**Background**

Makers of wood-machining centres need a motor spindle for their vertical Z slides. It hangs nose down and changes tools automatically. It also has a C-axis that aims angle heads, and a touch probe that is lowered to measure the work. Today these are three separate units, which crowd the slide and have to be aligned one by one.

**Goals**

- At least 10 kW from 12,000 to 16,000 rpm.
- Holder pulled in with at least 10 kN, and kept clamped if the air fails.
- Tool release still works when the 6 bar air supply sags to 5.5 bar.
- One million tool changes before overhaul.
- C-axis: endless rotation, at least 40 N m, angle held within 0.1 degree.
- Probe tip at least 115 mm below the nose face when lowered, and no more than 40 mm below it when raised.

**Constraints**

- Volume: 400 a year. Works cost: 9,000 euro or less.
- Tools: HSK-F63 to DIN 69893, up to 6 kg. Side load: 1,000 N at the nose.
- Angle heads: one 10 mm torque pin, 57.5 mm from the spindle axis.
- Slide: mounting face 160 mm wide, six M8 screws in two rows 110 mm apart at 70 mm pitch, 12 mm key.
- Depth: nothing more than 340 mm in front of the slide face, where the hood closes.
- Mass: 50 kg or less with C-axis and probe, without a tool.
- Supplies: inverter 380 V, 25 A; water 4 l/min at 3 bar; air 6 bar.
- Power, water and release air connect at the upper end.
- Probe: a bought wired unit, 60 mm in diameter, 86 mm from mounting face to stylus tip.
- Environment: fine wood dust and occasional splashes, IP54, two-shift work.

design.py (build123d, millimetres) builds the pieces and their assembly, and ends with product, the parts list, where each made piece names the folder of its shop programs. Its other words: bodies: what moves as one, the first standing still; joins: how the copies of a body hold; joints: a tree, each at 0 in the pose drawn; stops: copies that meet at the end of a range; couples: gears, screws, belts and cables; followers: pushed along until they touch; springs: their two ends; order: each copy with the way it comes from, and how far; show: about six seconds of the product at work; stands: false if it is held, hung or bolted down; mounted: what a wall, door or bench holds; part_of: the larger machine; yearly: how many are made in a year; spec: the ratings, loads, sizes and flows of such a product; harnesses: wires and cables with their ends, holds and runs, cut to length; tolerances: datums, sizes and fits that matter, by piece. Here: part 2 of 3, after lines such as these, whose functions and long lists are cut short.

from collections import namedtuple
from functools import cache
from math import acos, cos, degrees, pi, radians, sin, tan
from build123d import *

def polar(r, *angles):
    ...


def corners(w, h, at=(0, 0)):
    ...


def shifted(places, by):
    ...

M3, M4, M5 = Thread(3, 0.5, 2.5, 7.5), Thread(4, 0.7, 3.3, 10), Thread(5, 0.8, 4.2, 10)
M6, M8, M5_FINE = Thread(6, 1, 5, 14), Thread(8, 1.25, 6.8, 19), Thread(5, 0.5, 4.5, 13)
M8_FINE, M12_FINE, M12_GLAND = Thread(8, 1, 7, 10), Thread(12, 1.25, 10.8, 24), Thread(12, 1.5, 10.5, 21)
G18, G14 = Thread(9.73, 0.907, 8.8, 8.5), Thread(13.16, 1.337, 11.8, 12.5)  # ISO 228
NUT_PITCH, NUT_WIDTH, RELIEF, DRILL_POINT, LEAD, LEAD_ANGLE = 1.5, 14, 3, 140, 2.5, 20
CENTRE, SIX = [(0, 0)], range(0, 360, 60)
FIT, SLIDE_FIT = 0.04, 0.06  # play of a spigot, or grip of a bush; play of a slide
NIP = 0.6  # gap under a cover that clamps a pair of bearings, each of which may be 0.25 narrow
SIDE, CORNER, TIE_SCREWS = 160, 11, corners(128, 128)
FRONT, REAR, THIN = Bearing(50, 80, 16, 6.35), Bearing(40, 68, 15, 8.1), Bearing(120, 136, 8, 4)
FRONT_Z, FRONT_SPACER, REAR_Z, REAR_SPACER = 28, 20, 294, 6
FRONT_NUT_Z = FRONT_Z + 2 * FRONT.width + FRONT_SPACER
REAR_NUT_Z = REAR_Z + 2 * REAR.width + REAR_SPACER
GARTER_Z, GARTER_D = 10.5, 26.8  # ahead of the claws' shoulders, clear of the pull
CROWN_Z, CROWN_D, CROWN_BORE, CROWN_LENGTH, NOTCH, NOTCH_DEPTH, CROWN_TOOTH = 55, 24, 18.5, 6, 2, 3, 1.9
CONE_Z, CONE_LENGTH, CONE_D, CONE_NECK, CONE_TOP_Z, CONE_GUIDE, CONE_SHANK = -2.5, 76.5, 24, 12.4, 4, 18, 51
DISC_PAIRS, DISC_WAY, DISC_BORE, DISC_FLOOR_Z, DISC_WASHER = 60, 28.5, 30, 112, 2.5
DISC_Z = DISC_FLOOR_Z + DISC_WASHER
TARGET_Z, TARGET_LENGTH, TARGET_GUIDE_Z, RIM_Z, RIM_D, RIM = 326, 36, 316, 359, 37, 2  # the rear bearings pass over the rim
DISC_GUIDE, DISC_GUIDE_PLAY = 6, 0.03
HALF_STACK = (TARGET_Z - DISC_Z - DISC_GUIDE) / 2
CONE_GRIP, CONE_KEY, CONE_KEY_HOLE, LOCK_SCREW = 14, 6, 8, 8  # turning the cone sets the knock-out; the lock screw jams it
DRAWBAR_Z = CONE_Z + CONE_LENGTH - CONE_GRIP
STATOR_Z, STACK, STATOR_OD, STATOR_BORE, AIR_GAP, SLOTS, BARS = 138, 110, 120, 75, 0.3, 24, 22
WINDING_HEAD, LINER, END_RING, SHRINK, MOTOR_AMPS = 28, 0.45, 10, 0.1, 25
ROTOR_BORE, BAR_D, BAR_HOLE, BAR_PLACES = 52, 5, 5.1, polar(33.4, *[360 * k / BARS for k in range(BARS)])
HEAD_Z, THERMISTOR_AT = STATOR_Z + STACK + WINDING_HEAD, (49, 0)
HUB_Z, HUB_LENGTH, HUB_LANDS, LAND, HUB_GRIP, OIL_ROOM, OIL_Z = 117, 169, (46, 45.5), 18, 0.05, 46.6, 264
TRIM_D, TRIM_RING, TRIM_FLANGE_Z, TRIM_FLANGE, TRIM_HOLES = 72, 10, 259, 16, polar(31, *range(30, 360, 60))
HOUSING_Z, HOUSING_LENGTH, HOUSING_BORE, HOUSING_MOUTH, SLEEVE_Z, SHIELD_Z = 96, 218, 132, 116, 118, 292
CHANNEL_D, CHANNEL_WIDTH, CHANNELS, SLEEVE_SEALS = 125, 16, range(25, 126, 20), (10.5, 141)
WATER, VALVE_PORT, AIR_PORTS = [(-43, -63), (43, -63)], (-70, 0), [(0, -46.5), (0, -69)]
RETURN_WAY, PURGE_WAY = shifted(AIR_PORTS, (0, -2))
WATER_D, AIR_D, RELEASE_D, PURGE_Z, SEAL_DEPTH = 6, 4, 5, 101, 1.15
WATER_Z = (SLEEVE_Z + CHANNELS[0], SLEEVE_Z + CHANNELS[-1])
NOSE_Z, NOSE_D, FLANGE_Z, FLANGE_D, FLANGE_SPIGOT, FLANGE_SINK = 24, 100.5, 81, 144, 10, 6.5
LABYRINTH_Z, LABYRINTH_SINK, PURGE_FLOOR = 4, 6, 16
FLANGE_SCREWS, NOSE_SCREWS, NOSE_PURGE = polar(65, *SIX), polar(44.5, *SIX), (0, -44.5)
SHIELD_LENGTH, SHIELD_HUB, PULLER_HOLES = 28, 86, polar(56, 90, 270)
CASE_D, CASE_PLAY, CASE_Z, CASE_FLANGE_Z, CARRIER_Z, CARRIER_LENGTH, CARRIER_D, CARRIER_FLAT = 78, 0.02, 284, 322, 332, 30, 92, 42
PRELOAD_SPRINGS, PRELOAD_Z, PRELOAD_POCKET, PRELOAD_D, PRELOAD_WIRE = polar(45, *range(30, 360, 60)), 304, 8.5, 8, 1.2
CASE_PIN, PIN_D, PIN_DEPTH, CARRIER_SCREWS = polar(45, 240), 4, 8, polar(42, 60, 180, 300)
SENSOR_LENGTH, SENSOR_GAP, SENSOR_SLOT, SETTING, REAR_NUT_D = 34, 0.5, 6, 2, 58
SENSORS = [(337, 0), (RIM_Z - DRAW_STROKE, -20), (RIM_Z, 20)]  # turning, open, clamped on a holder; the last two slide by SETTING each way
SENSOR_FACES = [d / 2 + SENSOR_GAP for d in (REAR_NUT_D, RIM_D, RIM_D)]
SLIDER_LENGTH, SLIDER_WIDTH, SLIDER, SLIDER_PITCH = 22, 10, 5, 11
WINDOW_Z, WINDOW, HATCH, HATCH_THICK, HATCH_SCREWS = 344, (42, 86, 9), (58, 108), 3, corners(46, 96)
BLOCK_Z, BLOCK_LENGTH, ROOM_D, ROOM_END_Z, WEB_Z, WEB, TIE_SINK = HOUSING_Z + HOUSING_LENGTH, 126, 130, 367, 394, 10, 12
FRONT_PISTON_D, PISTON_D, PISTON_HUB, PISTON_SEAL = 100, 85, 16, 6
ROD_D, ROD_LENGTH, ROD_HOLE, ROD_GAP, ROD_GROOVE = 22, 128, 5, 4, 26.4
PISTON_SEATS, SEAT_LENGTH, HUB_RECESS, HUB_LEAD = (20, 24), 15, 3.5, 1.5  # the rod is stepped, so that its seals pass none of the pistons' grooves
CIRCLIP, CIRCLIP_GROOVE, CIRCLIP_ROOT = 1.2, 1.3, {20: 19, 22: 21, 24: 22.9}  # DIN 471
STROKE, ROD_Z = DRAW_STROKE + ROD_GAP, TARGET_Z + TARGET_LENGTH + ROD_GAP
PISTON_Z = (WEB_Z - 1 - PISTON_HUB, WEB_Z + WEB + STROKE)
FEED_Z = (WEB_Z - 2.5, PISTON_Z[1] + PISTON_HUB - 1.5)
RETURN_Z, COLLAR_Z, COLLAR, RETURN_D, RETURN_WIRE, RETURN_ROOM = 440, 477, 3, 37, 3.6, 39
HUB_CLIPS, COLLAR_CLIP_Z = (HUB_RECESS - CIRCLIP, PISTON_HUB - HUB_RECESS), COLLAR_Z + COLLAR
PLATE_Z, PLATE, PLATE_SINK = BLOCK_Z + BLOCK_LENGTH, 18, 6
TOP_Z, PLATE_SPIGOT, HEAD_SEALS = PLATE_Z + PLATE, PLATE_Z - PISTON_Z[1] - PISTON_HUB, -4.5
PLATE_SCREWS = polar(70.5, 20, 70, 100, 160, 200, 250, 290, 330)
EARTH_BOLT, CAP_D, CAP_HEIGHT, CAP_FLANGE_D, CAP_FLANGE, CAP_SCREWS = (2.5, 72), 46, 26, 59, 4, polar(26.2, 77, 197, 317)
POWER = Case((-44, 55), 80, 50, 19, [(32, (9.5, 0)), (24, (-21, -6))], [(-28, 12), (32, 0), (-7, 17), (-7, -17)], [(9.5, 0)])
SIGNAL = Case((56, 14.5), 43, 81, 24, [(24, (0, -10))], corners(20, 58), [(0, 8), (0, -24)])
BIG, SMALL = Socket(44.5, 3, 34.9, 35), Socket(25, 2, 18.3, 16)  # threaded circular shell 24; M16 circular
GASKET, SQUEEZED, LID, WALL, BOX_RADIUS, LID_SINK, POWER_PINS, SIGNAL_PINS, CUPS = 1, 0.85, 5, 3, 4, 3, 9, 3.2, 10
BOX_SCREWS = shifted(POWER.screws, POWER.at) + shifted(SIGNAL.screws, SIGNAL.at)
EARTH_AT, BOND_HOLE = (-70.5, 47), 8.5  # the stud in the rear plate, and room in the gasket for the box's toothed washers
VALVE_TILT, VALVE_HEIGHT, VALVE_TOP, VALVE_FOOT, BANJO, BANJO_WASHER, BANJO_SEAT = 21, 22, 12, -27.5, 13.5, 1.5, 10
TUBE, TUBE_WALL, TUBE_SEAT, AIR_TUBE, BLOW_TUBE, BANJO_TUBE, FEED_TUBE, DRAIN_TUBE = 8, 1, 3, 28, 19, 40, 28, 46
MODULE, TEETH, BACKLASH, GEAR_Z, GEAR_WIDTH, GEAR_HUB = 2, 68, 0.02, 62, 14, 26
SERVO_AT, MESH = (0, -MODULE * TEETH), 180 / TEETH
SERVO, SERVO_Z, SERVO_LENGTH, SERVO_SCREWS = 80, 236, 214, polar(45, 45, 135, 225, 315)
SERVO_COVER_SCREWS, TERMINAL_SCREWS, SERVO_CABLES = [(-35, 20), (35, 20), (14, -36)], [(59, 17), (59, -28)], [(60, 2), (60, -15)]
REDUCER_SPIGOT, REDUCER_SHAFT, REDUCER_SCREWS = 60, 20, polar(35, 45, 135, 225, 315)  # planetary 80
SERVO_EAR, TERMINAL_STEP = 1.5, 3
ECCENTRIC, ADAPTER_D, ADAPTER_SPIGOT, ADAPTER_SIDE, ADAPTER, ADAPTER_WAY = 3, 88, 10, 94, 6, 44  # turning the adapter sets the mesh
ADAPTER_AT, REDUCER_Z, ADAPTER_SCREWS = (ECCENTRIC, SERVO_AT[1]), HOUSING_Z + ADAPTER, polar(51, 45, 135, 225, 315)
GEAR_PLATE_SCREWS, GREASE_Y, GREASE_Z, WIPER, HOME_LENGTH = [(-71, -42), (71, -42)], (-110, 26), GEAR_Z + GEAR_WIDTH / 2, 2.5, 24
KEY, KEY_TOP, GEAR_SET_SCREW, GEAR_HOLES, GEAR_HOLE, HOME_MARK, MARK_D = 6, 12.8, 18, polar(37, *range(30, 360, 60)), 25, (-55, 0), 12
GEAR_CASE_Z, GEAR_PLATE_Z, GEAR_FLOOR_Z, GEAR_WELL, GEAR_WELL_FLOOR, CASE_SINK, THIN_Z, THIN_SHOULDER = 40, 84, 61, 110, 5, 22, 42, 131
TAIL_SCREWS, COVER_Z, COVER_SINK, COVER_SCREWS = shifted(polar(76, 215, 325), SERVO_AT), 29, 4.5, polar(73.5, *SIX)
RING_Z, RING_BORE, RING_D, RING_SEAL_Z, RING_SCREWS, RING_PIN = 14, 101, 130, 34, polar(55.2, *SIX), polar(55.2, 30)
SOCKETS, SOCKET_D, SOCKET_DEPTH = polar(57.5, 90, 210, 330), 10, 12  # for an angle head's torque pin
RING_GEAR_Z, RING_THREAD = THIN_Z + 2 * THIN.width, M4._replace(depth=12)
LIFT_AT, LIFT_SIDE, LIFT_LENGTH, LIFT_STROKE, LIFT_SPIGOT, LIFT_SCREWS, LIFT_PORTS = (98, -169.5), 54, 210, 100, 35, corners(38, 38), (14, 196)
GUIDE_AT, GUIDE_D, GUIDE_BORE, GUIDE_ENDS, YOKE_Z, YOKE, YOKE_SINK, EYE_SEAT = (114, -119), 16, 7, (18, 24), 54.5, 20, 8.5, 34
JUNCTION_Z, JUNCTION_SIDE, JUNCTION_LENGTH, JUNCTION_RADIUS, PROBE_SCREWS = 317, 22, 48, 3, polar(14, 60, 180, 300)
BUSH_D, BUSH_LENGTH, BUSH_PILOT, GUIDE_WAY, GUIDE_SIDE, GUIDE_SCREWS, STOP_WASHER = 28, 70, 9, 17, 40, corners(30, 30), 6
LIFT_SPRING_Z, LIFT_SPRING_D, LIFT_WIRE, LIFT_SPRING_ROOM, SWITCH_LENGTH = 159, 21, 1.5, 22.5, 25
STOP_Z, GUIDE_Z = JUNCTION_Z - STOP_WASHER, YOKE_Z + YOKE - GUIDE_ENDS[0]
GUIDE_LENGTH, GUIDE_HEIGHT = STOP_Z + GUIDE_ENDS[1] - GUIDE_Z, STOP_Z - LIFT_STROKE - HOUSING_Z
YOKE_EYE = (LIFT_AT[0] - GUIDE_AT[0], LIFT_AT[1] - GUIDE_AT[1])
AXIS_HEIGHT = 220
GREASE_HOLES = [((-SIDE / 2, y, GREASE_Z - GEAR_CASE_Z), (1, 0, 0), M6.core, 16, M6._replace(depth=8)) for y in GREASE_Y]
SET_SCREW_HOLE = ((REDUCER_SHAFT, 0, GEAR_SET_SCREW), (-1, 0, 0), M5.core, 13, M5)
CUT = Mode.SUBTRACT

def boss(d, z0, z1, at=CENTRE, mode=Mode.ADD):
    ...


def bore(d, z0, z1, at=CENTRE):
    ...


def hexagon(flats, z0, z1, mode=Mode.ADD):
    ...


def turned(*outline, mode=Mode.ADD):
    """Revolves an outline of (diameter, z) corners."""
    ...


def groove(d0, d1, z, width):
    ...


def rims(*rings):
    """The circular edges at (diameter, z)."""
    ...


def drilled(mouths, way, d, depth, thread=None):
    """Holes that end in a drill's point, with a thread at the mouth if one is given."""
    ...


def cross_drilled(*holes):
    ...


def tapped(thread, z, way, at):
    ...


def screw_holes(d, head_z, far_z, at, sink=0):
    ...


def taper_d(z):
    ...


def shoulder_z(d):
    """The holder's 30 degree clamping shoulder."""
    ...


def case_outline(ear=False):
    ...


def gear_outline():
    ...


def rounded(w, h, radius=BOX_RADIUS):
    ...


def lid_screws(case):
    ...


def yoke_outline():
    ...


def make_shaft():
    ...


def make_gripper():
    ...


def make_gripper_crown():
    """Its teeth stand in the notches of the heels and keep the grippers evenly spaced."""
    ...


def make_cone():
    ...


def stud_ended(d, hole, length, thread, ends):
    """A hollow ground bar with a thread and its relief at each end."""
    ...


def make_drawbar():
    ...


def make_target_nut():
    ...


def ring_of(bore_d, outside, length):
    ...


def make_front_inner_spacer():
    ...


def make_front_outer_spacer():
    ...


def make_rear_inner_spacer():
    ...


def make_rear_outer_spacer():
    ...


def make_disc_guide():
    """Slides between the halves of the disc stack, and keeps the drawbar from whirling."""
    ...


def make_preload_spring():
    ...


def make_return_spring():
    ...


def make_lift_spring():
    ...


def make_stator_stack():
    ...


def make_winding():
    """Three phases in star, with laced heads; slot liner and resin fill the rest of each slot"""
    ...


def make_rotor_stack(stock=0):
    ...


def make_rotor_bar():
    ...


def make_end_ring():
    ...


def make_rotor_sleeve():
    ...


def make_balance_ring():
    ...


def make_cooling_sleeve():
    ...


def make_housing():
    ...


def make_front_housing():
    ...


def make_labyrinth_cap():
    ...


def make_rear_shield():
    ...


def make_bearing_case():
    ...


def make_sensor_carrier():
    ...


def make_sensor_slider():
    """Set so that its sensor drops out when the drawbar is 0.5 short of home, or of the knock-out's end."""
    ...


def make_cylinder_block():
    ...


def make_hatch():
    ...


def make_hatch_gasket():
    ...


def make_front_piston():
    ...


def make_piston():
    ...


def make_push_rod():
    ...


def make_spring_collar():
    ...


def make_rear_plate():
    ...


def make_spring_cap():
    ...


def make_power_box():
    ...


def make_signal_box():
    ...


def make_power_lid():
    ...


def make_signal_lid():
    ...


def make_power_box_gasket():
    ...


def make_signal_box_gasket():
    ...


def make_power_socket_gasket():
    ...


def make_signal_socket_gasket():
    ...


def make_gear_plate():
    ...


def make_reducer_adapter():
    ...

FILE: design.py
def make_gear_case():
    height = GEAR_PLATE_Z - GEAR_CASE_Z
    with BuildPart() as case:
        extrude(case_outline(), height)
        bore(FLANGE_D, GEAR_FLOOR_Z - GEAR_CASE_Z, height, CENTRE + [SERVO_AT])
        bore(GEAR_WELL, GEAR_WELL_FLOOR, height, [SERVO_AT])
        bore(THIN_SHOULDER, 0, height)
        bore(THIN.od, 0, RING_GEAR_Z - GEAR_CASE_Z)
        screw_holes(8, 0, height, TIE_SCREWS, CASE_SINK)
        tapped(M4, 0, 1, COVER_SCREWS)
        tapped(M4, height, -1, TAIL_SCREWS)
        cross_drilled(*GREASE_HOLES)
    return case.part


def make_bearing_cover():
    face, length = GEAR_CASE_Z - NIP - COVER_Z, THIN_Z - COVER_Z
    with BuildPart() as cover:
        boss(SIDE - 2, 0, face)
        boss(THIN.od - FIT, face, length)
        bore(THIN_SHOULDER, 0, length)
        groove(RING_D, RING_D + 2 * WIPER, RING_SEAL_Z - COVER_Z, 4)
        chamfer(rims((THIN.od, length)), 0.4)
        screw_holes(4, 0, face, COVER_SCREWS, COVER_SINK)
    return cover.part


def make_drive_ring():
    seat, length = THIN_Z - RING_Z, GEAR_FLOOR_Z - NIP - RING_Z
    with BuildPart() as ring:
        boss(RING_D, 0, seat - 1)
        boss(125, 0, seat)
        boss(THIN.bore, seat, length)
        bore(RING_BORE, 0, length)
        chamfer(rims((RING_D, 0), (RING_BORE, length), (THIN.bore, length)), 0.8)
        drilled([(x, y, 0) for x, y in SOCKETS], (0, 0, 1), SOCKET_D, SOCKET_DEPTH)
        tapped(RING_THREAD, length, -1, RING_SCREWS)
        drilled([(*RING_PIN[0], length)], (0, 0, -1), PIN_D, PIN_DEPTH + 1)
    return ring.part


def make_ring_gear():
    teeth = GEAR_Z - RING_GEAR_Z
    with BuildPart() as gear:
        extrude(Pos(0, 0, teeth) * gear_outline(), GEAR_WIDTH)
        boss(125, 0, teeth)  # clamps the inner rings
        bore(THIN.bore + FIT, 0, GEAR_FLOOR_Z - RING_GEAR_Z)
        bore(RING_BORE + 1.5, 0, teeth + GEAR_WIDTH)
        screw_holes(4, teeth + GEAR_WIDTH, 0, RING_SCREWS)
        bore(PIN_D, 0, teeth + GEAR_WIDTH, RING_PIN)
    return gear.part


def make_drive_gear():
    with BuildPart() as gear:
        extrude(gear_outline(), GEAR_WIDTH)
        boss(2 * REDUCER_SHAFT, 0, GEAR_HUB)
        bore(REDUCER_SHAFT, 0, GEAR_HUB)
        Box(KEY_TOP, KEY, GEAR_HUB, align=(Align.MIN, Align.CENTER, Align.MIN), mode=CUT)  # DIN 6885
        cross_drilled(SET_SCREW_HOLE)
        bore(GEAR_HOLE, 0, GEAR_WIDTH, GEAR_HOLES)
        bore(MARK_D, 0, GEAR_WIDTH, [HOME_MARK])
    return gear.part


# Probe lift

def make_yoke():
    with BuildPart() as yoke:
        extrude(yoke_outline(), YOKE)
        bore(M12_GLAND.d, 0, YOKE)
        bore(M12_FINE.d + 1, 0, YOKE, [YOKE_EYE])
        bore(EYE_SEAT, YOKE - YOKE_SINK, YOKE, [YOKE_EYE])  # a spanner reaches the rod's flats
        screw_holes(4, YOKE, 0, PROBE_SCREWS, YOKE_SINK)
    return yoke.part


def make_guide_tube():
    return stud_ended(GUIDE_D, GUIDE_BORE, GUIDE_LENGTH, M12_GLAND, GUIDE_ENDS)


def make_guide_housing():  # its end is the lowered probe's stop
    with BuildPart() as housing:
        Box(GUIDE_SIDE, GUIDE_SIDE, GUIDE_HEIGHT, align=(Align.CENTER, Align.CENTER, Align.MIN))
        bore(GUIDE_WAY, 0, GUIDE_HEIGHT)
        bore(BUSH_D, 0, BUSH_LENGTH - BUSH_PILOT + 0.2)
        bore(LIFT_SPRING_ROOM, LIFT_SPRING_Z - HOUSING_Z, GUIDE_HEIGHT)
        tapped(M5, 0, 1, GUIDE_SCREWS)
    return housing.part


def make_junction_housing():
    with BuildPart() as housing:
        extrude(rounded(JUNCTION_SIDE, JUNCTION_SIDE, JUNCTION_RADIUS), JUNCTION_LENGTH)
        bore(M12_GLAND.core, 0, JUNCTION_LENGTH)
        tapped(M12_GLAND, 0, 1, CENTRE)
        tapped(M12_GLAND, JUNCTION_LENGTH, -1, CENTRE)
    return housing.part


# Bought parts

@cache
def make_screw(d, length):
    head, key = {3: (5.5, 2.5), 4: (7, 3), 5: (8.5, 4), 6: (10, 5), 8: (13, 6)}[d]
    with BuildPart() as screw:
        boss(d, -length, 0)
        boss(head, 0, d)
        chamfer(rims((head, d), (d, -length)), d / 10)
        hexagon(key, 0.45 * d, d, CUT)
    return screw.part


def make_pan_screw(d, head, height):
    with BuildPart() as screw:
        boss(d, -8, 0)
        boss(head, 0, height)
        fillet(rims((head, height)), height / 2)
        with Locations(Pos(0, 0, height), Pos(0, 0, height) * Rot(0, 0, 90)):
            Box(d, d / 4, d, mode=CUT)
    return screw.part


def make_set_screw(d, length):
    with BuildPart() as screw:
        boss(d, -length, 0)
        chamfer(rims((d, -length)), d / 10)
        hexagon(d / 2, -0.4 * length, 0, CUT)
    return screw.part


def make_lock_screw():
    with BuildPart() as screw:
        boss(M12_FINE.d, -LOCK_SCREW, 0)
        hexagon(4, -LOCK_SCREW, 0, CUT)
    return screw.part


def make_nut(d, flats, height):
    with BuildPart() as nut:
        hexagon(flats, 0, height)
        bore(d, 0, height)
    return nut.part


def make_dowel():
    with BuildPart() as pin:
        boss(PIN_D, 0, 2 * PIN_DEPTH)
        chamfer(pin.edges().filter_by(GeomType.CIRCLE), 0.4)
    return pin.part


def make_o_ring(inside, cord):
    with BuildPart() as ring:
        Torus((inside + cord) / 2, cord / 2)
    return ring.part


def make_lip_seal(seat, track):
    """Sits in a 4 mm groove on one diameter; its two lips press on the other."""
    half = [(0, 1.8), (0.3, 1.8), (0.6, 1.1), (0.9, 1.8), (1 + 0.4 / abs(track - seat), 1.6)]
    with BuildPart() as seal:
        turned(*[(seat + u * (track - seat), z) for u, z in half + [(0.7, 0)] + [(u, -z) for u, z in half[::-1]]])
    return seal.part


def make_grease_nipple():
    with BuildPart() as nipple:
        turned((0, -5.5), (M6.d, -5.5), (M6.d, 3), (5, 4.5), (5, 6), (6.5, 7), (6.5, 8), (3, 10.5), (0, 10.5))
        hexagon(7, 0, 3)
        bore(2, -5.5, 10.5)
    return nipple.part


@cache
def make_circlip(d):
    with BuildPart() as clip:
        boss(d + 4, 0, CIRCLIP, [(0, 0.5)])
        boss(4.4, 0, CIRCLIP, polar(d / 2 + 1.5, 252, 288))
        bore(2, 0, CIRCLIP, polar(d / 2 + 1.7, 252, 288))
        bore(CIRCLIP_ROOT[d], 0, CIRCLIP)
        Box(3.6, 20, 4, align=(Align.CENTER, Align.MAX, Align.CENTER), mode=CUT)
    return clip.part


def make_outer_ring(b):
    """Angular contact: the thick face lies on z = 0."""
    mean = (b.bore + b.od) / 2
    with BuildPart() as ring:
        boss(b.od, 0, b.width)
        chamfer(ring.edges().filter_by(GeomType.CIRCLE), b.width / 16)
        bore(mean + 0.6 * b.ball, 0, b.width)
        bore(mean + 0.94 * b.ball, b.width / 2, b.width)
        with Locations((0, 0, b.width / 2)):
            Torus(mean / 2, 0.51 * b.ball, mode=CUT)
    return ring.part


def make_inner_ring(b):
    mean = (b.bore + b.od) / 2
    with BuildPart() as ring:
        boss(mean - 0.6 * b.ball, 0, b.width)
        bore(b.bore, 0, b.width)
        chamfer(rims((b.bore, 0), (b.bore, b.width)), b.width / 16)
        with Locations((0, 0, b.width / 2)):
            Torus(mean / 2, b.ball / 2)
    return ring.part


def make_lock_nut(d, outside):
    with BuildPart() as nut:
        turned((d, 0), (d + 9, 0), (outside, 2), (outside, NUT_WIDTH), (d, NUT_WIDTH))
        with PolarLocations(outside / 2, 3):
            Box(5, 6, 2 * NUT_WIDTH, mode=CUT)
    return nut.part


def make_disc_stack():
    pairs = DISC_PAIRS // 2
    pitch, pair = HALF_STACK / pairs, 3
    outer, inner = [(28, 0)], [(14.2, pitch - pair)]
    for k in range(1, pairs):
        side, edge, contact = (outer, 28, 15) if k % 2 else (inner, 14.2, 27.2)
        side += [(edge, (k - 1) * pitch + pair), (contact, k * pitch), (edge, (k + 1) * pitch - pair)]
    with BuildPart() as stack:
        turned((27.2, 0), *outer, (28, HALF_STACK), (27.2, HALF_STACK), (14.2, HALF_STACK - pitch + pair), *inner[::-1])
        add(Pos(0, 0, HALF_STACK + DISC_GUIDE) * stack.part)
    return stack.part


def make_tool():
    """HSK-F63 collet holder with a two-flute cutter."""
    with BuildPart() as tool:
        turned((0, -10), (32, -10), (32, shoulder_z(32)), (26, shoulder_z(26)), (26, 25), (taper_d(25), 25), (taper_d(0), 0),
               (63, 0), (63, -14), (55, -16), (55, -20), (63, -22), (63, -26), (42, -26), (42, -48), (50, -48), (50, -68),
               (44, -72), (20, -72), (20, -115), (0, -115))
        bore(12, -115, -80, polar(9, 0, 180))
    return tool.part


def make_sensor(d, length):
    with BuildPart() as sensor:
        boss(d, 0, length)
    return sensor.part


def make_end_switch():
    with BuildPart() as switch:
        Box(5, 6, SWITCH_LENGTH, align=(Align.CENTER, Align.CENTER, Align.MAX))
        boss(4, -SWITCH_LENGTH, 0, [(4, 0)])  # a set screw jams this foot in the barrel's slot
        drilled([(-2.5, 0, -SWITCH_LENGTH / 2)], (1, 0, 0), M3.d, 9)
    return switch.part


def make_thermistor():
    with BuildPart() as bead:
        boss(4, 0, 2)
    return bead.part


def make_socket_shell(socket, steps, mouth, key_y):
    with BuildPart() as shell:
        extrude(rounded(socket.flange, socket.flange, 3.5), socket.thick)
        boss(socket.hole - 1, -7, 0)
        for d, top in steps:
            boss(d, 0, top)
        bore(mouth, -7, top)
        bore(mouth + 2, 0.5, 2.5)  # retains the insert
        boss(1.8, 6, top - 1, [(0, key_y)])
        screw_holes(3, socket.thick, 0, corners(socket.pitch, socket.pitch))
    return shell.part


def make_socket_insert(d, pin, places):
    with BuildPart() as insert:
        boss(d, -7, 6)
        boss(d + 2, 0.5, 2.5)
        bore(pin, -7, 6, places)
    return insert.part


def make_socket_pins(d, top, places):
    with BuildPart() as pins:
        boss(d, -CUPS, top, places)
        fillet(pins.edges().group_by(Axis.Z)[-1], 0.45 * d)
        for z in (-7.5, 6):
            boss(1.7 * d, z, z + 0.5, places)
    return pins.part


def make_air_fitting():
    with BuildPart() as body:
        boss(G18.d, -6, 0)
        hexagon(14, 0, 7)
        boss(13.5, 0, 17.5)
        bore(5, -6, TUBE_SEAT)
        bore(TUBE, TUBE_SEAT, 17.5)
        bore(10, 13, 17.5)
        bore(11.5, 13, 14.5)
    return body.part


def make_air_collar():
    with BuildPart() as collar:
        boss(13.6, 17.5, 20.5)
        fillet(rims((13.6, 20.5)), 1)
        boss(10, 13, 17.5)
        boss(11.5, 13, 14.5)
        bore(TUBE + 0.2, 13, 20.5)
    return collar.part


def make_water_fitting(flats):
    with BuildPart() as body:
        boss(G14.d, -8, 0)
        hexagon(flats, 0, 5)
        boss(11, 0, 7)
        hexagon(12, 7, 11)  # union nut
        boss(11.8, 11, 15)
        bore(WATER_D, -8, TUBE_SEAT)
        bore(TUBE, TUBE_SEAT, 15)
    return body.part


def make_tube(length):
    return ring_of(TUBE - 2 * TUBE_WALL, TUBE, length)


def make_valve():
    with BuildPart() as valve:
        boss(25, -12, 4.5)
        boss(27.5, -21, -12)
        fillet(rims((25, 4.5), (27.5, -21), (27.5, -12)), 1)
        for y, z, length in ((-11.8, -4.5, 16), (-13.1, -16.5, 7)):  # the forging's trimmed seam
            with Locations((0, y, z)):
                Box(4, 2, length)
        hexagon(14, VALVE_FOOT, VALVE_TOP)
        with Locations(Rot(-90, 0, 0)):  # the nipple to the cylinder
            boss(15, 0, VALVE_HEIGHT)
            boss(G18.d, 0, VALVE_HEIGHT + 6)
            bore(RELEASE_D, 0, VALVE_HEIGHT + 6)
        bore(6, VALVE_FOOT, 3)
        bore(G18.d, VALVE_FOOT, VALVE_FOOT + 9)
        bore(G18.d, VALVE_TOP - 7, VALVE_TOP)
    return valve.part


def make_silencer():
    with BuildPart() as silencer:
        boss(G18.d, -5, 0)
        hexagon(11, 0, 4.5)
        turned((0, 4.5), (9.5, 4.5), (7, 18.5), (0, 18.5))
    return silencer.part


def make_banjo():
    with BuildPart() as banjo:
        boss(13.5, -BANJO / 2, BANJO / 2)
        with Locations(Rot(0, -90, 0)):
            boss(10.5, 0, 24.5)
            boss(13.8, 10, 12.5)
            boss(12.6, 12.5, 22.5)
            boss(13, 12.5, 17.5)
            boss(13, 18, 22.5)
            boss(13, 23.5, 24.5)
            bore(RELEASE_D, 0, BANJO_SEAT)
            bore(TUBE, BANJO_SEAT, 24.5)
        bore(9.8, -BANJO / 2, BANJO / 2)
        bore(11.5, -3.5, 3.5)
    return banjo.part


def make_banjo_bolt():
    grip = 2 * BANJO + 3 * BANJO_WASHER
    with BuildPart() as bolt:
        hexagon(13, -4.5, 0)
        boss(G18.d, 0, grip + 6.5)
        bore(6, 3, grip + 6.5)
        drilled([(-8, 0, z) for z in (BANJO_WASHER + BANJO / 2, grip - BANJO_WASHER - BANJO / 2)], (1, 0, 0), 4.5, 16)
    return bolt.part


def make_servo():
    end = SERVO_LENGTH
    with BuildPart() as servo:
        with BuildSketch() as section:  # the corners are cut away for the flange screws
            Rectangle(SERVO, 52)
            Rectangle(37, SERVO)
            Circle(37)
            fillet(section.vertices(), 3)
        extrude(amount=end - 14.5)
        extrude(Pos(0, 0, end) * section.sketch, -14)  # end shield
        boss(73, 0, end)
        extrude(rounded(SERVO, SERVO), 8)
        boss(70, -3, 0)
        screw_holes(6, 8, 0, SERVO_SCREWS)
        with Locations((0, SERVO_COVER_SCREWS[0][1], end)):  # encoder cover, with an ear for each screw
            Box(SERVO - 1, 10, 2 * SERVO_EAR)
        boss(7.5, end, end + SERVO_EAR, SERVO_COVER_SCREWS[2:])
        boss(70, end, end + 3)
        boss(65, end, end + 8)
        fillet(rims((65, end + 8)), 2)
        boss(18, end, end + 8.6)
        bore(3, end + 8, end + 9)
        with BuildSketch(Plane.XY.offset(end + 8)):
            with PolarLocations(25, 12, 15):
                Trapezoid(8, 7, 80, rotation=90)
        extrude(amount=-0.6, mode=CUT)
        for w, h, z0, z1 in ((28, 58, -80, -4.5), (27, 57, -4.5, -4), (28, 58, -4, 0)):  # terminal box, seam and cover
            extrude(Pos(58, -4, end + z0) * rounded(w, h, 5), z1 - z0)
        extrude(Pos(58, -6, end) * rounded(28, 33, 1), TERMINAL_STEP, taper=10)
        boss(4.5, end, end + 0.6, shifted(polar(9.5, 0, 180), (58, TERMINAL_SCREWS[0][1])))
        with Locations((42, -3, end - 42)):
            Box(6, 52, 72)
        bore(12, end, end + TERMINAL_STEP, SERVO_CABLES)
        bore(M3.d, end - 10, end + SERVO_EAR, SERVO_COVER_SCREWS)
        bore(M4.d, end - 10, end, TERMINAL_SCREWS)
    return servo.part


def make_reducer():
    end = SERVO_Z - REDUCER_Z
    with BuildPart() as reducer:
        boss(SERVO - 0.2, 0, end)
        extrude(Pos(0, 0, end) * rounded(SERVO, SERVO), -25)
        boss(REDUCER_SPIGOT - FIT, -3, 0)
        bore(REDUCER_SHAFT + 0.1, -3, 40)
        bore(70 + FIT, end - 4, end)
        bore(M6.d, 0, 13, REDUCER_SCREWS)
        bore(M6.d, end - 15, end, SERVO_SCREWS)
    return reducer.part


def make_reducer_shaft():
    with BuildPart() as shaft:
        boss(REDUCER_SHAFT, -40, 39.5)
        with Locations((KEY_TOP - 0.3 - KEY / 2, 0, -22)):
            Box(KEY, KEY, 28)
    return shaft.part


def make_lift_cylinder():
    with BuildPart() as cylinder:
        with BuildSketch() as section:
            RectangleRounded(LIFT_SIDE - 4, LIFT_SIDE - 4, 12)
            with Locations(*LIFT_SCREWS):
                Circle(8)
        extrude(amount=LIFT_LENGTH)
        extrude(Pos(0, 0, LIFT_LENGTH) * rounded(LIFT_SIDE, LIFT_SIDE, 7), -4)
        boss(LIFT_SPIGOT - 0.1, -20, LIFT_LENGTH + 4)
        bore(27, LIFT_LENGTH + 2, LIFT_LENGTH + 4)
        bore(16.1, -20, 175)
        bore(4, 30, LIFT_LENGTH - 30, [(3.5 - LIFT_SIDE / 2, 0)])  # slot for the end switches
        bore(M6.d, 0, 16, LIFT_SCREWS)
        bore(M6.d, LIFT_LENGTH - 16, LIFT_LENGTH, LIFT_SCREWS)
        drilled([(0, 2 - LIFT_SIDE / 2, z) for z in LIFT_PORTS], (0, 1, 0), G14.d, 11)
    return cylinder.part


def make_lift_rod():
    with BuildPart() as rod:
        boss(16, -30, 175)
        with Locations((-8.5, 0, -27), (8.5, 0, -27)):
            Box(4, 16, 6, mode=CUT)
        boss(M12_FINE.d, -54, -30)
    return rod.part


def make_elbow():
    with BuildPart() as elbow:
        boss(G14.d, -8, 0)
        hexagon(17, 0, 5)
        boss(14, 5, 25.5)
        with Locations(Pos(0, 0, 16) * Rot(0, 90, 0)):
            boss(13, 0, 24)
            bore(TUBE, 8, 24)
            bore(5, 0, 8)
        bore(6, -8, 19)
    return elbow.part


def make_probe():
    with BuildPart() as probe:
        turned((0, 0), (60, 0), (60, -32), (24, -46), (4, -46), (4, -82), (0, -82))
        with Locations((0, 0, -82)):
            Sphere(4)
        bore(M4.d, -10, 0, PROBE_SCREWS)
    return probe.part


def make_gland():
    with BuildPart() as gland:
        boss(M12_GLAND.d, -8, 6)
        hexagon(15, 0, 3.5)
        hexagon(15, 5.5, 13)
        boss(14.5, 13, 20)
        fillet(rims((14.5, 20)), 3.5)
        bore(4.4, -8, 20)
    return gland.part



SPINDLE = Pos(0, TOP_Z, AXIS_HEIGHT) * Rot(90, 0, 0)
FLIP = Rot(180, 0, 0)


def at(z, xy=(0, 0), turn=0):
    return SPINDLE * Pos(*xy, z) * Rot(0, 0, turn)


def radial(z, angle, r):
    return at(z, turn=angle) * Pos(r, 0, 0) * Rot(0, 90, 0)


def lid_z(case):
    return TOP_Z + SQUEEZED + case.height


def socket_z(case):
    return lid_z(case) + LID + SQUEEZED


def on_valve(u):
    return at(TOP_Z + VALVE_HEIGHT, VALVE_PORT, VALVE_TILT) * Rot(-90, 0, 0) * Pos(0, 0, u)


POWER_SOCKET = at(socket_z(POWER), *shifted(POWER.sockets, POWER.at))
SIGNAL_SOCKETS = [at(socket_z(SIGNAL), p) for p in shifted(SIGNAL.sockets, SIGNAL.at)]
EARTH_STUD = at(TOP_Z + 0.5, EARTH_AT)
POWER_CONTACTS, HEAT_CONTACTS = polar(POWER_PINS, *SIX) + CENTRE, polar(SIGNAL_PINS, 0, 180)
SENSOR_CONTACTS = polar(SIGNAL_PINS, *range(30, 360, 60)) + CENTRE
AIR_FITTINGS = [at(TOP_Z, p) for p in AIR_PORTS] + [at(ROD_Z + ROD_LENGTH)]
WASHER_U = [VALVE_FOOT - BANJO_WASHER - k * (BANJO + BANJO_WASHER) for k in range(3)]
BANJOS = [on_valve(u - BANJO / 2) for u in WASHER_U[:2]]
ELBOWS = [at(HOUSING_Z + z, LIFT_AT) * Pos(0, 2 - LIFT_SIDE / 2, 0) * Rot(90, 0, 0) * Rot(0, 0, aim) for z, aim in zip(LIFT_PORTS, (80, 90))]
HOME_AT, HOME_Z = shifted([HOME_MARK], SERVO_AT)[0], GEAR_Z + GEAR_WIDTH + 1.5
SLIDERS, HATCH_SEAT = [radial(z, a, CARRIER_FLAT) for z, a in SENSORS[1:]], radial(WINDOW_Z, 0, SIDE / 2)
END_SWITCHES = [at(HOUSING_Z + 70 + z, LIFT_AT) * Pos(-LIFT_SIDE / 2 - 0.5, 0) for z in (0, LIFT_STROKE)]  # down, up
POWER_SCREWS = [POWER_SOCKET * Pos(*p, BIG.thick) for p in corners(BIG.pitch, BIG.pitch)]
BOND_SCREW = POWER_SCREWS.pop(2)  # longer, to take the lid's earth wire
BOND_STUD = BOND_SCREW * Pos(0, 0, -BIG.thick - SQUEEZED - LID - 0.4)
FRONT_PAIR = [at(FRONT_Z + FRONT.width) * FLIP, at(FRONT_NUT_Z - FRONT.width)]  # back to back
REAR_PAIR = [at(REAR_Z), at(REAR_NUT_Z - REAR.width)]  # in tandem
THIN_PAIR = [at(THIN_Z + THIN.width) * FLIP, at(THIN_Z + THIN.width)]  # back to back

if __name__ == "__main__":
    assembly = Compound(children=[
        at(HOUSING_Z) * make_housing(),  # Housing-1
        *[at(z, (p[0], -SIDE / 2)) * Rot(90, 0, 0) * make_set_screw(8, 8) for p, z in zip(WATER, WATER_Z)],  # Water plug
        radial(PURGE_Z, 270, SIDE / 2) * make_set_screw(5, 5),  # Air plug-1
        *[radial(z, 180, SIDE / 2) * make_set_screw(5, 5) for z in FEED_Z],  # Air plug
        at(SLEEVE_Z) * make_cooling_sleeve(),  # Cooling sleeve-1
        at(SLEEVE_Z + SLEEVE_SEALS[0]) * make_o_ring(123, 3),  # Pilot O-ring-1
        at(SLEEVE_Z + SLEEVE_SEALS[1]) * make_o_ring(125, 3),  # Sleeve O-ring-1
        at(STATOR_Z) * make_stator_stack(),  # Stator stack-1
        at(STATOR_Z) * make_winding(),  # Winding-1
        at(HEAD_Z, THERMISTOR_AT) * make_thermistor(),  # Thermistor-1
        at(NOSE_Z) * make_front_housing(),  # Front housing-1
        *[at(FLANGE_Z + FLANGE_SINK, p) * FLIP * make_screw(6, 20) for p in FLANGE_SCREWS],  # Flange screw
        at(LABYRINTH_Z) * make_labyrinth_cap(),  # Labyrinth cap-1
        *[at(LABYRINTH_Z + LABYRINTH_SINK, p) * FLIP * make_screw(4, 20) for p in NOSE_SCREWS],  # Nose screw
        at(0) * make_shaft(),  # Shaft-1
        *[p * make_outer_ring(FRONT) for p in FRONT_PAIR],  # Front bearing outer ring
        *[p * make_inner_ring(FRONT) for p in FRONT_PAIR],  # Front bearing inner ring
        at(FRONT_Z + FRONT.width) * make_front_inner_spacer(),  # Front inner spacer-1
        at(FRONT_Z + FRONT.width) * make_front_outer_spacer(),  # Front outer spacer-1
        at(FRONT_NUT_Z) * make_lock_nut(FRONT.bore, 70),  # Front lock nut-1
        at(STATOR_Z) * make_rotor_stack(),  # Rotor stack-1
        *[at(STATOR_Z - END_RING, p) * make_rotor_bar() for p in BAR_PLACES],  # Rotor bar
        *[at(z) * make_end_ring() for z in (STATOR_Z - END_RING, STATOR_Z + STACK)],  # End ring
        at(HUB_Z) * make_rotor_sleeve(),  # Rotor sleeve-1
        at(HUB_Z) * make_balance_ring(),  # Balance ring-1
        *[radial(OIL_Z, a, TRIM_D / 2 - 0.2) * make_set_screw(5, 5) for a in (0, 180)],  # Oil plug
        at(SHIELD_Z) * make_rear_shield(),  # Rear shield-1
        at(SHIELD_Z + SHIELD_LENGTH - PIN_DEPTH, *CASE_PIN) * make_dowel(),  # Dowel-1
        *[at(PRELOAD_Z, p) * make_preload_spring() for p in PRELOAD_SPRINGS],  # Preload spring
        at(CASE_Z) * make_bearing_case(),  # Bearing case-1
        *[p * make_outer_ring(REAR) for p in REAR_PAIR],  # Rear bearing outer ring
        *[p * make_inner_ring(REAR) for p in REAR_PAIR],  # Rear bearing inner ring
        at(REAR_Z + REAR.width) * make_rear_inner_spacer(),  # Rear inner spacer-1
        at(REAR_Z + REAR.width) * make_rear_outer_spacer(),  # Rear outer spacer-1

        at(REAR_NUT_Z) * make_lock_nut(REAR.bore, REAR_NUT_D),  # Rear lock nut-1
        at(CARRIER_Z) * make_sensor_carrier(),  # Sensor carrier-1
        *[at(CARRIER_Z + CARRIER_LENGTH, p) * make_screw(4, 40) for p in CARRIER_SCREWS],  # Carrier screw
        *[p * make_sensor_slider() for p in SLIDERS],  # Sensor slider
        *[p * Pos(SLIDER_PITCH, 0, SLIDER) * make_screw(3, 12) for p in SLIDERS],  # Slider screw
        *[radial(z, a, r) * make_sensor(M5_FINE.d, SENSOR_LENGTH) for (z, a), r in zip(SENSORS, SENSOR_FACES)],  # Sensor
        *[radial(z, a, CARRIER_FLAT + h) * Rot(0, 0, 90) * make_nut(5, 8, 2.5) for (z, a), h in zip(SENSORS, (0, SLIDER, SLIDER))],  # Sensor nut
        at(CROWN_Z + CROWN_LENGTH) * FLIP * make_gripper_crown(),  # Gripper crown-1
        *[at(0, turn=a) * make_gripper() for a in SIX],  # Gripper
        at(GARTER_Z) * make_o_ring(GARTER_D, 1.5),  # Garter ring-1
        at(CONE_Z) * make_cone(),  # Cone-1
        at(DRAWBAR_Z) * make_lock_screw(),  # Cone lock screw-1
        at(DRAWBAR_Z) * make_drawbar(),  # Drawbar-1
        at(DISC_FLOOR_Z) * ring_of(15, 28, DISC_WASHER),  # Disc washer-1
        at(DISC_Z) * make_disc_stack(),  # Disc spring stack-1
        at(DISC_Z + HALF_STACK) * make_disc_guide(),  # Disc guide-1
        at(TARGET_Z) * make_target_nut(),  # Target nut-1
        at(0) * make_tool(),  # Tool-1
        *[at(z - SEAL_DEPTH / 2, p) * make_o_ring(8, 1.5) for z in (BLOCK_Z, PLATE_Z) for p in WATER],  # Water O-ring
        at(BLOCK_Z - SEAL_DEPTH / 2, PURGE_WAY) * make_o_ring(5, 1.5),  # Air O-ring-1
        *[at(PLATE_Z - SEAL_DEPTH / 2, p) * make_o_ring(5, 1.5) for p in (PURGE_WAY, RETURN_WAY, VALVE_PORT)],  # Air O-ring
        at(BLOCK_Z) * make_cylinder_block(),  # Cylinder block-1
        *[at(PLATE_Z - TIE_SINK, p) * make_screw(8, 130) for p in TIE_SCREWS],  # Block screw
        radial(WINDOW_Z, 180, SIDE / 2) * make_silencer(),  # Breather-1
        HATCH_SEAT * make_hatch_gasket(),  # Hatch gasket-1
        HATCH_SEAT * Pos(0, 0, SQUEEZED) * make_hatch(),  # Hatch-1
        *[HATCH_SEAT * Pos(*p, SQUEEZED + HATCH_THICK) * make_screw(4, 12) for p in HATCH_SCREWS],  # Hatch screw
        at(ROD_Z) * make_push_rod(),  # Push rod-1
        at(ROD_Z - 1.25) * make_o_ring(8, 2.5),  # Nozzle O-ring-1
        at(PISTON_Z[0]) * make_front_piston(),  # Front piston-1
        at(PISTON_Z[1]) * make_piston(),  # Piston-1
        at(PISTON_Z[0] + PISTON_HUB / 2) * make_lip_seal(FRONT_PISTON_D - 2 * PISTON_SEAL, FRONT_PISTON_D),  # Front piston seal-1
        at(PISTON_Z[1] + PISTON_HUB / 2) * make_lip_seal(PISTON_D - 2 * PISTON_SEAL, PISTON_D),  # Piston seal-1
        at(PLATE_Z + HEAD_SEALS) * make_o_ring(80, 3),  # Bore O-ring-1
        at(PISTON_Z[0] + PISTON_HUB / 2) * make_o_ring(17.5, 1.5),  # Front hub O-ring-1
        at(PISTON_Z[1] + PISTON_HUB / 2) * make_o_ring(21.5, 1.5),  # Hub O-ring-1
        *[at(z) * make_o_ring(21.5, 2.5) for z in (WEB_Z + WEB / 2, PLATE_Z + HEAD_SEALS)],  # Rod O-ring
        *[at(PISTON_Z[0] + z) * make_circlip(PISTON_SEATS[0]) for z in HUB_CLIPS],  # Front circlip
        *[at(PISTON_Z[1] + z) * make_circlip(PISTON_SEATS[1]) for z in HUB_CLIPS],  # Rear circlip
        at(COLLAR_CLIP_Z) * make_circlip(ROD_D),  # Circlip-1
        at(PLATE_Z) * make_rear_plate(),  # Rear plate-1
        *[at(TOP_Z - PLATE_SINK, p) * make_screw(5, 20) for p in PLATE_SCREWS],  # Plate screw
        at(TOP_Z, EARTH_BOLT) * ring_of(6.4, 12, 1.6),  # Earth washer-1
        at(TOP_Z + 1.6, EARTH_BOLT) * make_screw(6, 16),  # Earth bolt-1
        at(RETURN_Z) * make_return_spring(),  # Return spring-1
        at(COLLAR_Z) * make_spring_collar(),  # Spring collar-1
        at(TOP_Z) * make_spring_cap(),  # Spring cap-1
        *[at(TOP_Z + CAP_FLANGE, p) * make_screw(3, 10) for p in CAP_SCREWS],  # Cap screw
        *[p * make_air_fitting() for p in AIR_FITTINGS],  # Air fitting
        *[p * make_air_collar() for p in AIR_FITTINGS],  # Air fitting collar
        *[at(TOP_Z + TUBE_SEAT, p) * make_tube(AIR_TUBE) for p in AIR_PORTS],  # Air tube
        at(ROD_Z + ROD_LENGTH + TUBE_SEAT) * make_tube(BLOW_TUBE),  # Blow tube-1
        at(TOP_Z, WATER[0]) * make_water_fitting(16),  # Feed fitting-1
        at(TOP_Z, WATER[1]) * make_water_fitting(15),  # Drain fitting-1
        at(TOP_Z + TUBE_SEAT, WATER[0]) * make_tube(FEED_TUBE),  # Feed tube-1
        at(TOP_Z + TUBE_SEAT, WATER[1]) * make_tube(DRAIN_TUBE),  # Drain tube-1
        on_valve(0) * make_valve(),  # Quick-exhaust valve-1
        on_valve(VALVE_TOP) * make_silencer(),  # Silencer-1
        *[on_valve(u) * ring_of(9.8, 13.8, BANJO_WASHER) for u in WASHER_U],  # Banjo washer
        *[p * make_banjo() for p in BANJOS],  # Banjo
        on_valve(WASHER_U[2]) * make_banjo_bolt(),  # Banjo bolt-1
        *[p * Rot(0, -90, 0) * Pos(0, 0, BANJO_SEAT) * make_tube(BANJO_TUBE) for p in BANJOS],  # Release tube
        at(TOP_Z, POWER.at) * make_power_box_gasket(),  # Power box gasket-1
        at(TOP_Z, SIGNAL.at) * make_signal_box_gasket(),  # Signal box gasket-1
        *[at(TOP_Z, p) * ring_of(4.3, 8, SQUEEZED) for p in shifted(POWER.screws, POWER.at)],  # Box bond washer
        at(TOP_Z + SQUEEZED, POWER.at) * make_power_box(),  # Power box-1
        at(TOP_Z + SQUEEZED, SIGNAL.at) * make_signal_box(),  # Signal box-1
        *[at(TOP_Z + SQUEEZED + WALL, p) * make_screw(4, 12) for p in BOX_SCREWS],  # Box screw
        at(TOP_Z, EARTH_AT) * ring_of(4.3, 8, 0.5),  # Earth lock washer-1
        EARTH_STUD * make_screw(4, 8),  # Earth stud-1
        at(lid_z(POWER), POWER.at) * make_power_lid(),  # Power lid-1
        at(lid_z(SIGNAL), SIGNAL.at) * make_signal_lid(),  # Signal lid-1
        *[at(lid_z(c) + LID - LID_SINK, p) * make_screw(3, 8) for c in (POWER, SIGNAL) for p in shifted(lid_screws(c), c.at)],  # Lid screw
        POWER_SOCKET * Pos(0, 0, -SQUEEZED) * make_power_socket_gasket(),  # Power socket gasket-1
        POWER_SOCKET * make_socket_shell(BIG, [(38.1, 16), (36.5, 19)], 33, -16),  # Power socket shell-1
        POWER_SOCKET * make_socket_insert(33, 3.6, POWER_CONTACTS),  # Power socket insert-1
        POWER_SOCKET * make_socket_pins(3.6, 17, POWER_CONTACTS),  # Power socket pins-1
        *[p * make_screw(3, 8) for p in POWER_SCREWS],  # Power socket screw
        BOND_SCREW * make_screw(3, 16),  # Bond screw-1
        BOND_STUD * ring_of(3.2, 6, 0.4),  # Bond washer-1
        BOND_STUD * FLIP * make_nut(3, 5.5, 2.4),  # Bond nut-1
        *[p * Pos(0, 0, -SQUEEZED) * make_signal_socket_gasket() for p in SIGNAL_SOCKETS],  # Signal socket gasket
        SIGNAL_SOCKETS[0] * make_socket_shell(SMALL, [(18.5, 4), (16, 10), (14, 12)], 11.5, 5.5),  # Thermistor socket shell-1
        SIGNAL_SOCKETS[0] * make_socket_insert(11.5, 1, HEAT_CONTACTS),  # Thermistor socket insert-1
        SIGNAL_SOCKETS[0] * make_socket_pins(1, 11, HEAT_CONTACTS),  # Thermistor socket pins-1
        SIGNAL_SOCKETS[1] * make_socket_shell(SMALL, [(18.5, 4), (16, 10), (14, 12)], 11.5, 5.5),  # Sensor socket shell-1
        SIGNAL_SOCKETS[1] * make_socket_insert(11.5, 1, SENSOR_CONTACTS),  # Sensor socket insert-1
        SIGNAL_SOCKETS[1] * make_socket_pins(1, 11, SENSOR_CONTACTS),  # Sensor socket pins-1
        *[s * Pos(*p, SMALL.thick) * make_screw(3, 8) for s in SIGNAL_SOCKETS for p in corners(SMALL.pitch, SMALL.pitch)],  # Signal socket screw
        at(GEAR_PLATE_Z) * make_gear_plate(),  # Gear plate-1
        *[at(GEAR_PLATE_Z + FLANGE_SINK, p) * FLIP * make_screw(6, 16) for p in GEAR_PLATE_SCREWS],  # Gear plate screw
        at(HOUSING_Z, ADAPTER_AT) * make_reducer_adapter(),  # Reducer adapter-1
        *[at(REDUCER_Z, p) * ring_of(6.4, 12, 1.6) for p in shifted(ADAPTER_SCREWS, ADAPTER_AT)],  # Adapter washer
        *[at(REDUCER_Z + 1.6, p) * make_screw(6, 20) for p in shifted(ADAPTER_SCREWS, ADAPTER_AT)],  # Adapter screw
        at(REDUCER_Z, SERVO_AT) * make_reducer(),  # Reducer-1
        at(REDUCER_Z, SERVO_AT, MESH) * make_reducer_shaft(),  # Reducer shaft-1
        *[at(HOUSING_Z - ADAPTER_SPIGOT, p) * FLIP * make_screw(6, 25) for p in shifted(REDUCER_SCREWS, SERVO_AT)],  # Reducer screw
        at(SERVO_Z, SERVO_AT) * make_servo(),  # Servo motor-1
        *[at(SERVO_Z + 8, p) * make_screw(6, 20) for p in shifted(SERVO_SCREWS, SERVO_AT)],  # Servo screw
        *[at(SERVO_Z + SERVO_LENGTH + SERVO_EAR, p) * make_pan_screw(3, 5.6, 2.4) for p in shifted(SERVO_COVER_SCREWS, SERVO_AT)],  # Encoder cover screw
        at(SERVO_Z + SERVO_LENGTH, SERVO_AT) * Pos(*TERMINAL_SCREWS[0]) * make_pan_screw(4, 8, 3.1),  # Terminal cover screw-1
        at(SERVO_Z + SERVO_LENGTH, SERVO_AT) * Pos(*TERMINAL_SCREWS[1]) * make_screw(4, 8),  # Terminal cover bolt-1
        at(GEAR_Z, SERVO_AT, MESH) * make_drive_gear(),  # Drive gear-1
        at(GEAR_Z + GEAR_SET_SCREW, SERVO_AT, MESH) * Pos(KEY_TOP + 7.7, 0, 0) * Rot(0, 90, 0) * make_set_screw(5, 8),  # Gear set screw-1
        at(HOME_Z, HOME_AT) * make_sensor(M8_FINE.d, HOME_LENGTH),  # Home sensor-1
        at(HOUSING_Z, HOME_AT) * make_nut(8, 13, 4),  # Home sensor nut-1
        at(GEAR_CASE_Z) * make_gear_case(),  # Gear case-1
        at(GREASE_Z, (-SIDE / 2, GREASE_Y[0])) * Rot(0, -90, 0) * make_grease_nipple(),  # Grease nipple-1
        at(GREASE_Z, (-SIDE / 2, GREASE_Y[1])) * Rot(0, -90, 0) * make_set_screw(6, 6),  # Grease plug-1
        *[at(GEAR_CASE_Z + CASE_SINK, p) * FLIP * make_screw(8, 50) for p in TIE_SCREWS],  # Case screw
        *[at(HOUSING_Z, p) * make_screw(4, 20) for p in TAIL_SCREWS],  # Tail screw
        at(RING_Z) * make_drive_ring(),  # Drive ring-1
        *[p * make_outer_ring(THIN) for p in THIN_PAIR],  # Thin bearing outer ring
        *[p * make_inner_ring(THIN) for p in THIN_PAIR],  # Thin bearing inner ring
        at(RING_GEAR_Z) * make_ring_gear(),  # Ring gear-1
        at(GEAR_FLOOR_Z - PIN_DEPTH, *RING_PIN) * make_dowel(),  # Dowel-2
        *[at(GEAR_Z + GEAR_WIDTH, p) * make_screw(4, 25) for p in RING_SCREWS],  # Gear screw
        at(COVER_Z) * make_bearing_cover(),  # Bearing cover-1
        *[at(COVER_Z + COVER_SINK, p) * FLIP * make_screw(4, 14) for p in COVER_SCREWS],  # Cover screw
        at(RING_SEAL_Z) * make_lip_seal(RING_D + 2 * WIPER, RING_D),  # Outer dust seal-1
        at(RING_SEAL_Z) * make_lip_seal(RING_BORE - 2 * WIPER, RING_BORE),  # Inner dust seal-1
        at(HOUSING_Z, LIFT_AT) * make_lift_cylinder(),  # Lift cylinder-1
        at(HOUSING_Z, LIFT_AT) * make_lift_rod(),  # Lift rod-1
        *[at(GEAR_PLATE_Z + FLANGE_SINK, p) * FLIP * make_screw(6, 16) for p in shifted(LIFT_SCREWS, LIFT_AT)],  # Lift screw
        ELBOWS[0] * make_elbow(),  # Elbow-1
        ELBOWS[1] * make_elbow(),  # Reducing elbow-1
        *[p * make_end_switch() for p in END_SWITCHES],  # End switch
        *[p * Pos(-2.4, 0, -SWITCH_LENGTH / 2) * Rot(0, -90, 0) * make_set_screw(3, 8) for p in END_SWITCHES],  # Switch screw
        at(HOUSING_Z - BUSH_PILOT, GUIDE_AT) * ring_of(GUIDE_D, BUSH_D, BUSH_LENGTH),  # Guide bush-1
        at(HOUSING_Z, GUIDE_AT) * make_guide_housing(),  # Guide housing-1
        *[at(GEAR_PLATE_Z, p) * FLIP * make_screw(5, 20) for p in shifted(GUIDE_SCREWS, GUIDE_AT)],  # Guide screw
        at(LIFT_SPRING_Z, GUIDE_AT) * make_lift_spring(),  # Lift spring-1
        at(STOP_Z, GUIDE_AT) * ring_of(13, 30, STOP_WASHER),  # Stop washer-1
        at(GUIDE_Z, GUIDE_AT) * make_guide_tube(),  # Guide tube-1
        at(YOKE_Z, GUIDE_AT) * make_yoke(),  # Yoke-1
        *[at(YOKE_Z - z, LIFT_AT) * FLIP * make_nut(12, 18, 6) for z in (0, 6)],  # Rod nut
        at(YOKE_Z, GUIDE_AT) * make_probe(),  # Touch probe-1
        *[at(YOKE_Z + YOKE - YOKE_SINK, p) * make_screw(4, 20) for p in shifted(PROBE_SCREWS, GUIDE_AT)],  # Probe screw
        at(JUNCTION_Z, GUIDE_AT, 35) * make_junction_housing(),  # Junction housing-1
        at(JUNCTION_Z + JUNCTION_LENGTH, GUIDE_AT) * make_gland(),  # Cable gland-1
    ])


def point(place, x=0, y=0, z=0):
    return list((place * Pos(x, y, z)).position)


def heading(place, x=0, y=0, z=1):
    return list((place * Pos(x, y, z)).position - place.position)


def copies(name, last, first=1):
    return [f"{name}-{k}" for k in range(first, last + 1)]


def made(material, finish, *names):
    return {name: {"folder": name.lower().replace(" ", "_"), "material": material, "finish": finish} for name in names}


def unit(name, material, finish, grams, *threads):
    return {"bought": name, "material": material, "finish": finish, "grams": grams, "threads": sum(threads, [])}


def thread(male, size, z0, z1, places=CENTRE, frame=Location()):
    return [{"male": male, "d": size[0], "pitch": size[1], "from": point(frame, *p, z0), "to": point(frame, *p, z1)} for p in places]


def put(way, travel, *names):
    return {"put": list(names), "from": way, "travel": travel}


def sprung(*names):
    """Rings that are stretched or spread into their grooves."""
    return {"put": list(names), "in_place": "opened"}


def group(name, first, *steps):
    return {"group": name, "steps": [{"put": [first]}, *steps]}


def joint(name, kind, on, moves, place, axis, **more):
    return {"name": name, "type": kind, "on": on, "moves": moves, "at": point(place), "axis": axis, **more}


def drawing(datums, *features):
    return {"general": "ISO 2768-mK", "features": list(features), **({"datums": datums} if datums else {})}


def seat(d, z, size, position=0, centre=(0, 0)):
    return {"at": [centre[0], centre[1] + d / 2, z], "size": size, "ra": 0.8, **({"position": position} if position else {})}


def level(y, z, band):
    return {"at": [0, y, z], "place": band}


def bearing(name, k):
    return f"{name} bearing outer ring-{k}", f"{name} bearing inner ring-{k}"


def socket_parts(name):
    return [f"{name} socket {part}-1" for part in ("shell", "insert", "pins")]


def wire_end(on, by, place, pins=(), **more):
    """The wires leave along the place's z."""
    listed = {"pins": {str(k): point(place, *p) for k, p in enumerate(pins, 1)}} if pins else {}
    return {"on": on, "by": by, "at": point(place), "out": heading(place), **listed, **more}


def cups(name, socket, contacts):
    return wire_end(f"{name} socket pins-1", "solder", socket * Pos(0, 0, -CUPS), contacts, out=AHEAD)


def sealed(way, by):
    """Silicone holds the wires, and closes the hole, where they leave the block."""
    return {"by": "glue", "on": "Cylinder block-1", "at": point(at(PLATE_Z - 3, way), *by), "along": BEHIND}


def loose_end(name, on, by, cable, start, length, *way):
    places = [point(start)] + [point(at(*p)) for p in way]
    back = list((Vector(places[-2]) - Vector(places[-1])).normalized())
    return {"name": name, "after": on, "ends": {"unit": wire_end(on, by, start), "router": {"by": "open", "at": places[-1], "out": back}},
            "runs": [["unit", length, *places[1:-1], "router"]], "cables": [{**cable, "from": "unit", "to": "router"}]}


AHEAD, BEHIND, BELOW, LEFT, RIGHT = [0, 1, 0], [0, -1, 0], [0, 0, -1], [-1, 0, 0], [1, 0, 0]
ALUMINIUM, CASE_STEEL, ALLOY_STEEL = "aluminium 6061-T6", "case-hardening steel 16MnCr5", "alloy steel 42CrMo4"
SERVO_NAME = "servo gear motor 80, 400 V, 750 W, with brake, encoder, thermal protector and low-backlash planetary reducer 20:1, 48 N m"
LIFT_NAME = "ISO 15552 air cylinder 40 x 105, 754 N at 6 bar, with magnetic piston and two 24 V end switches"
FITTING_NAME = "push-in fitting G1/8, 8 mm tube, 10 bar"
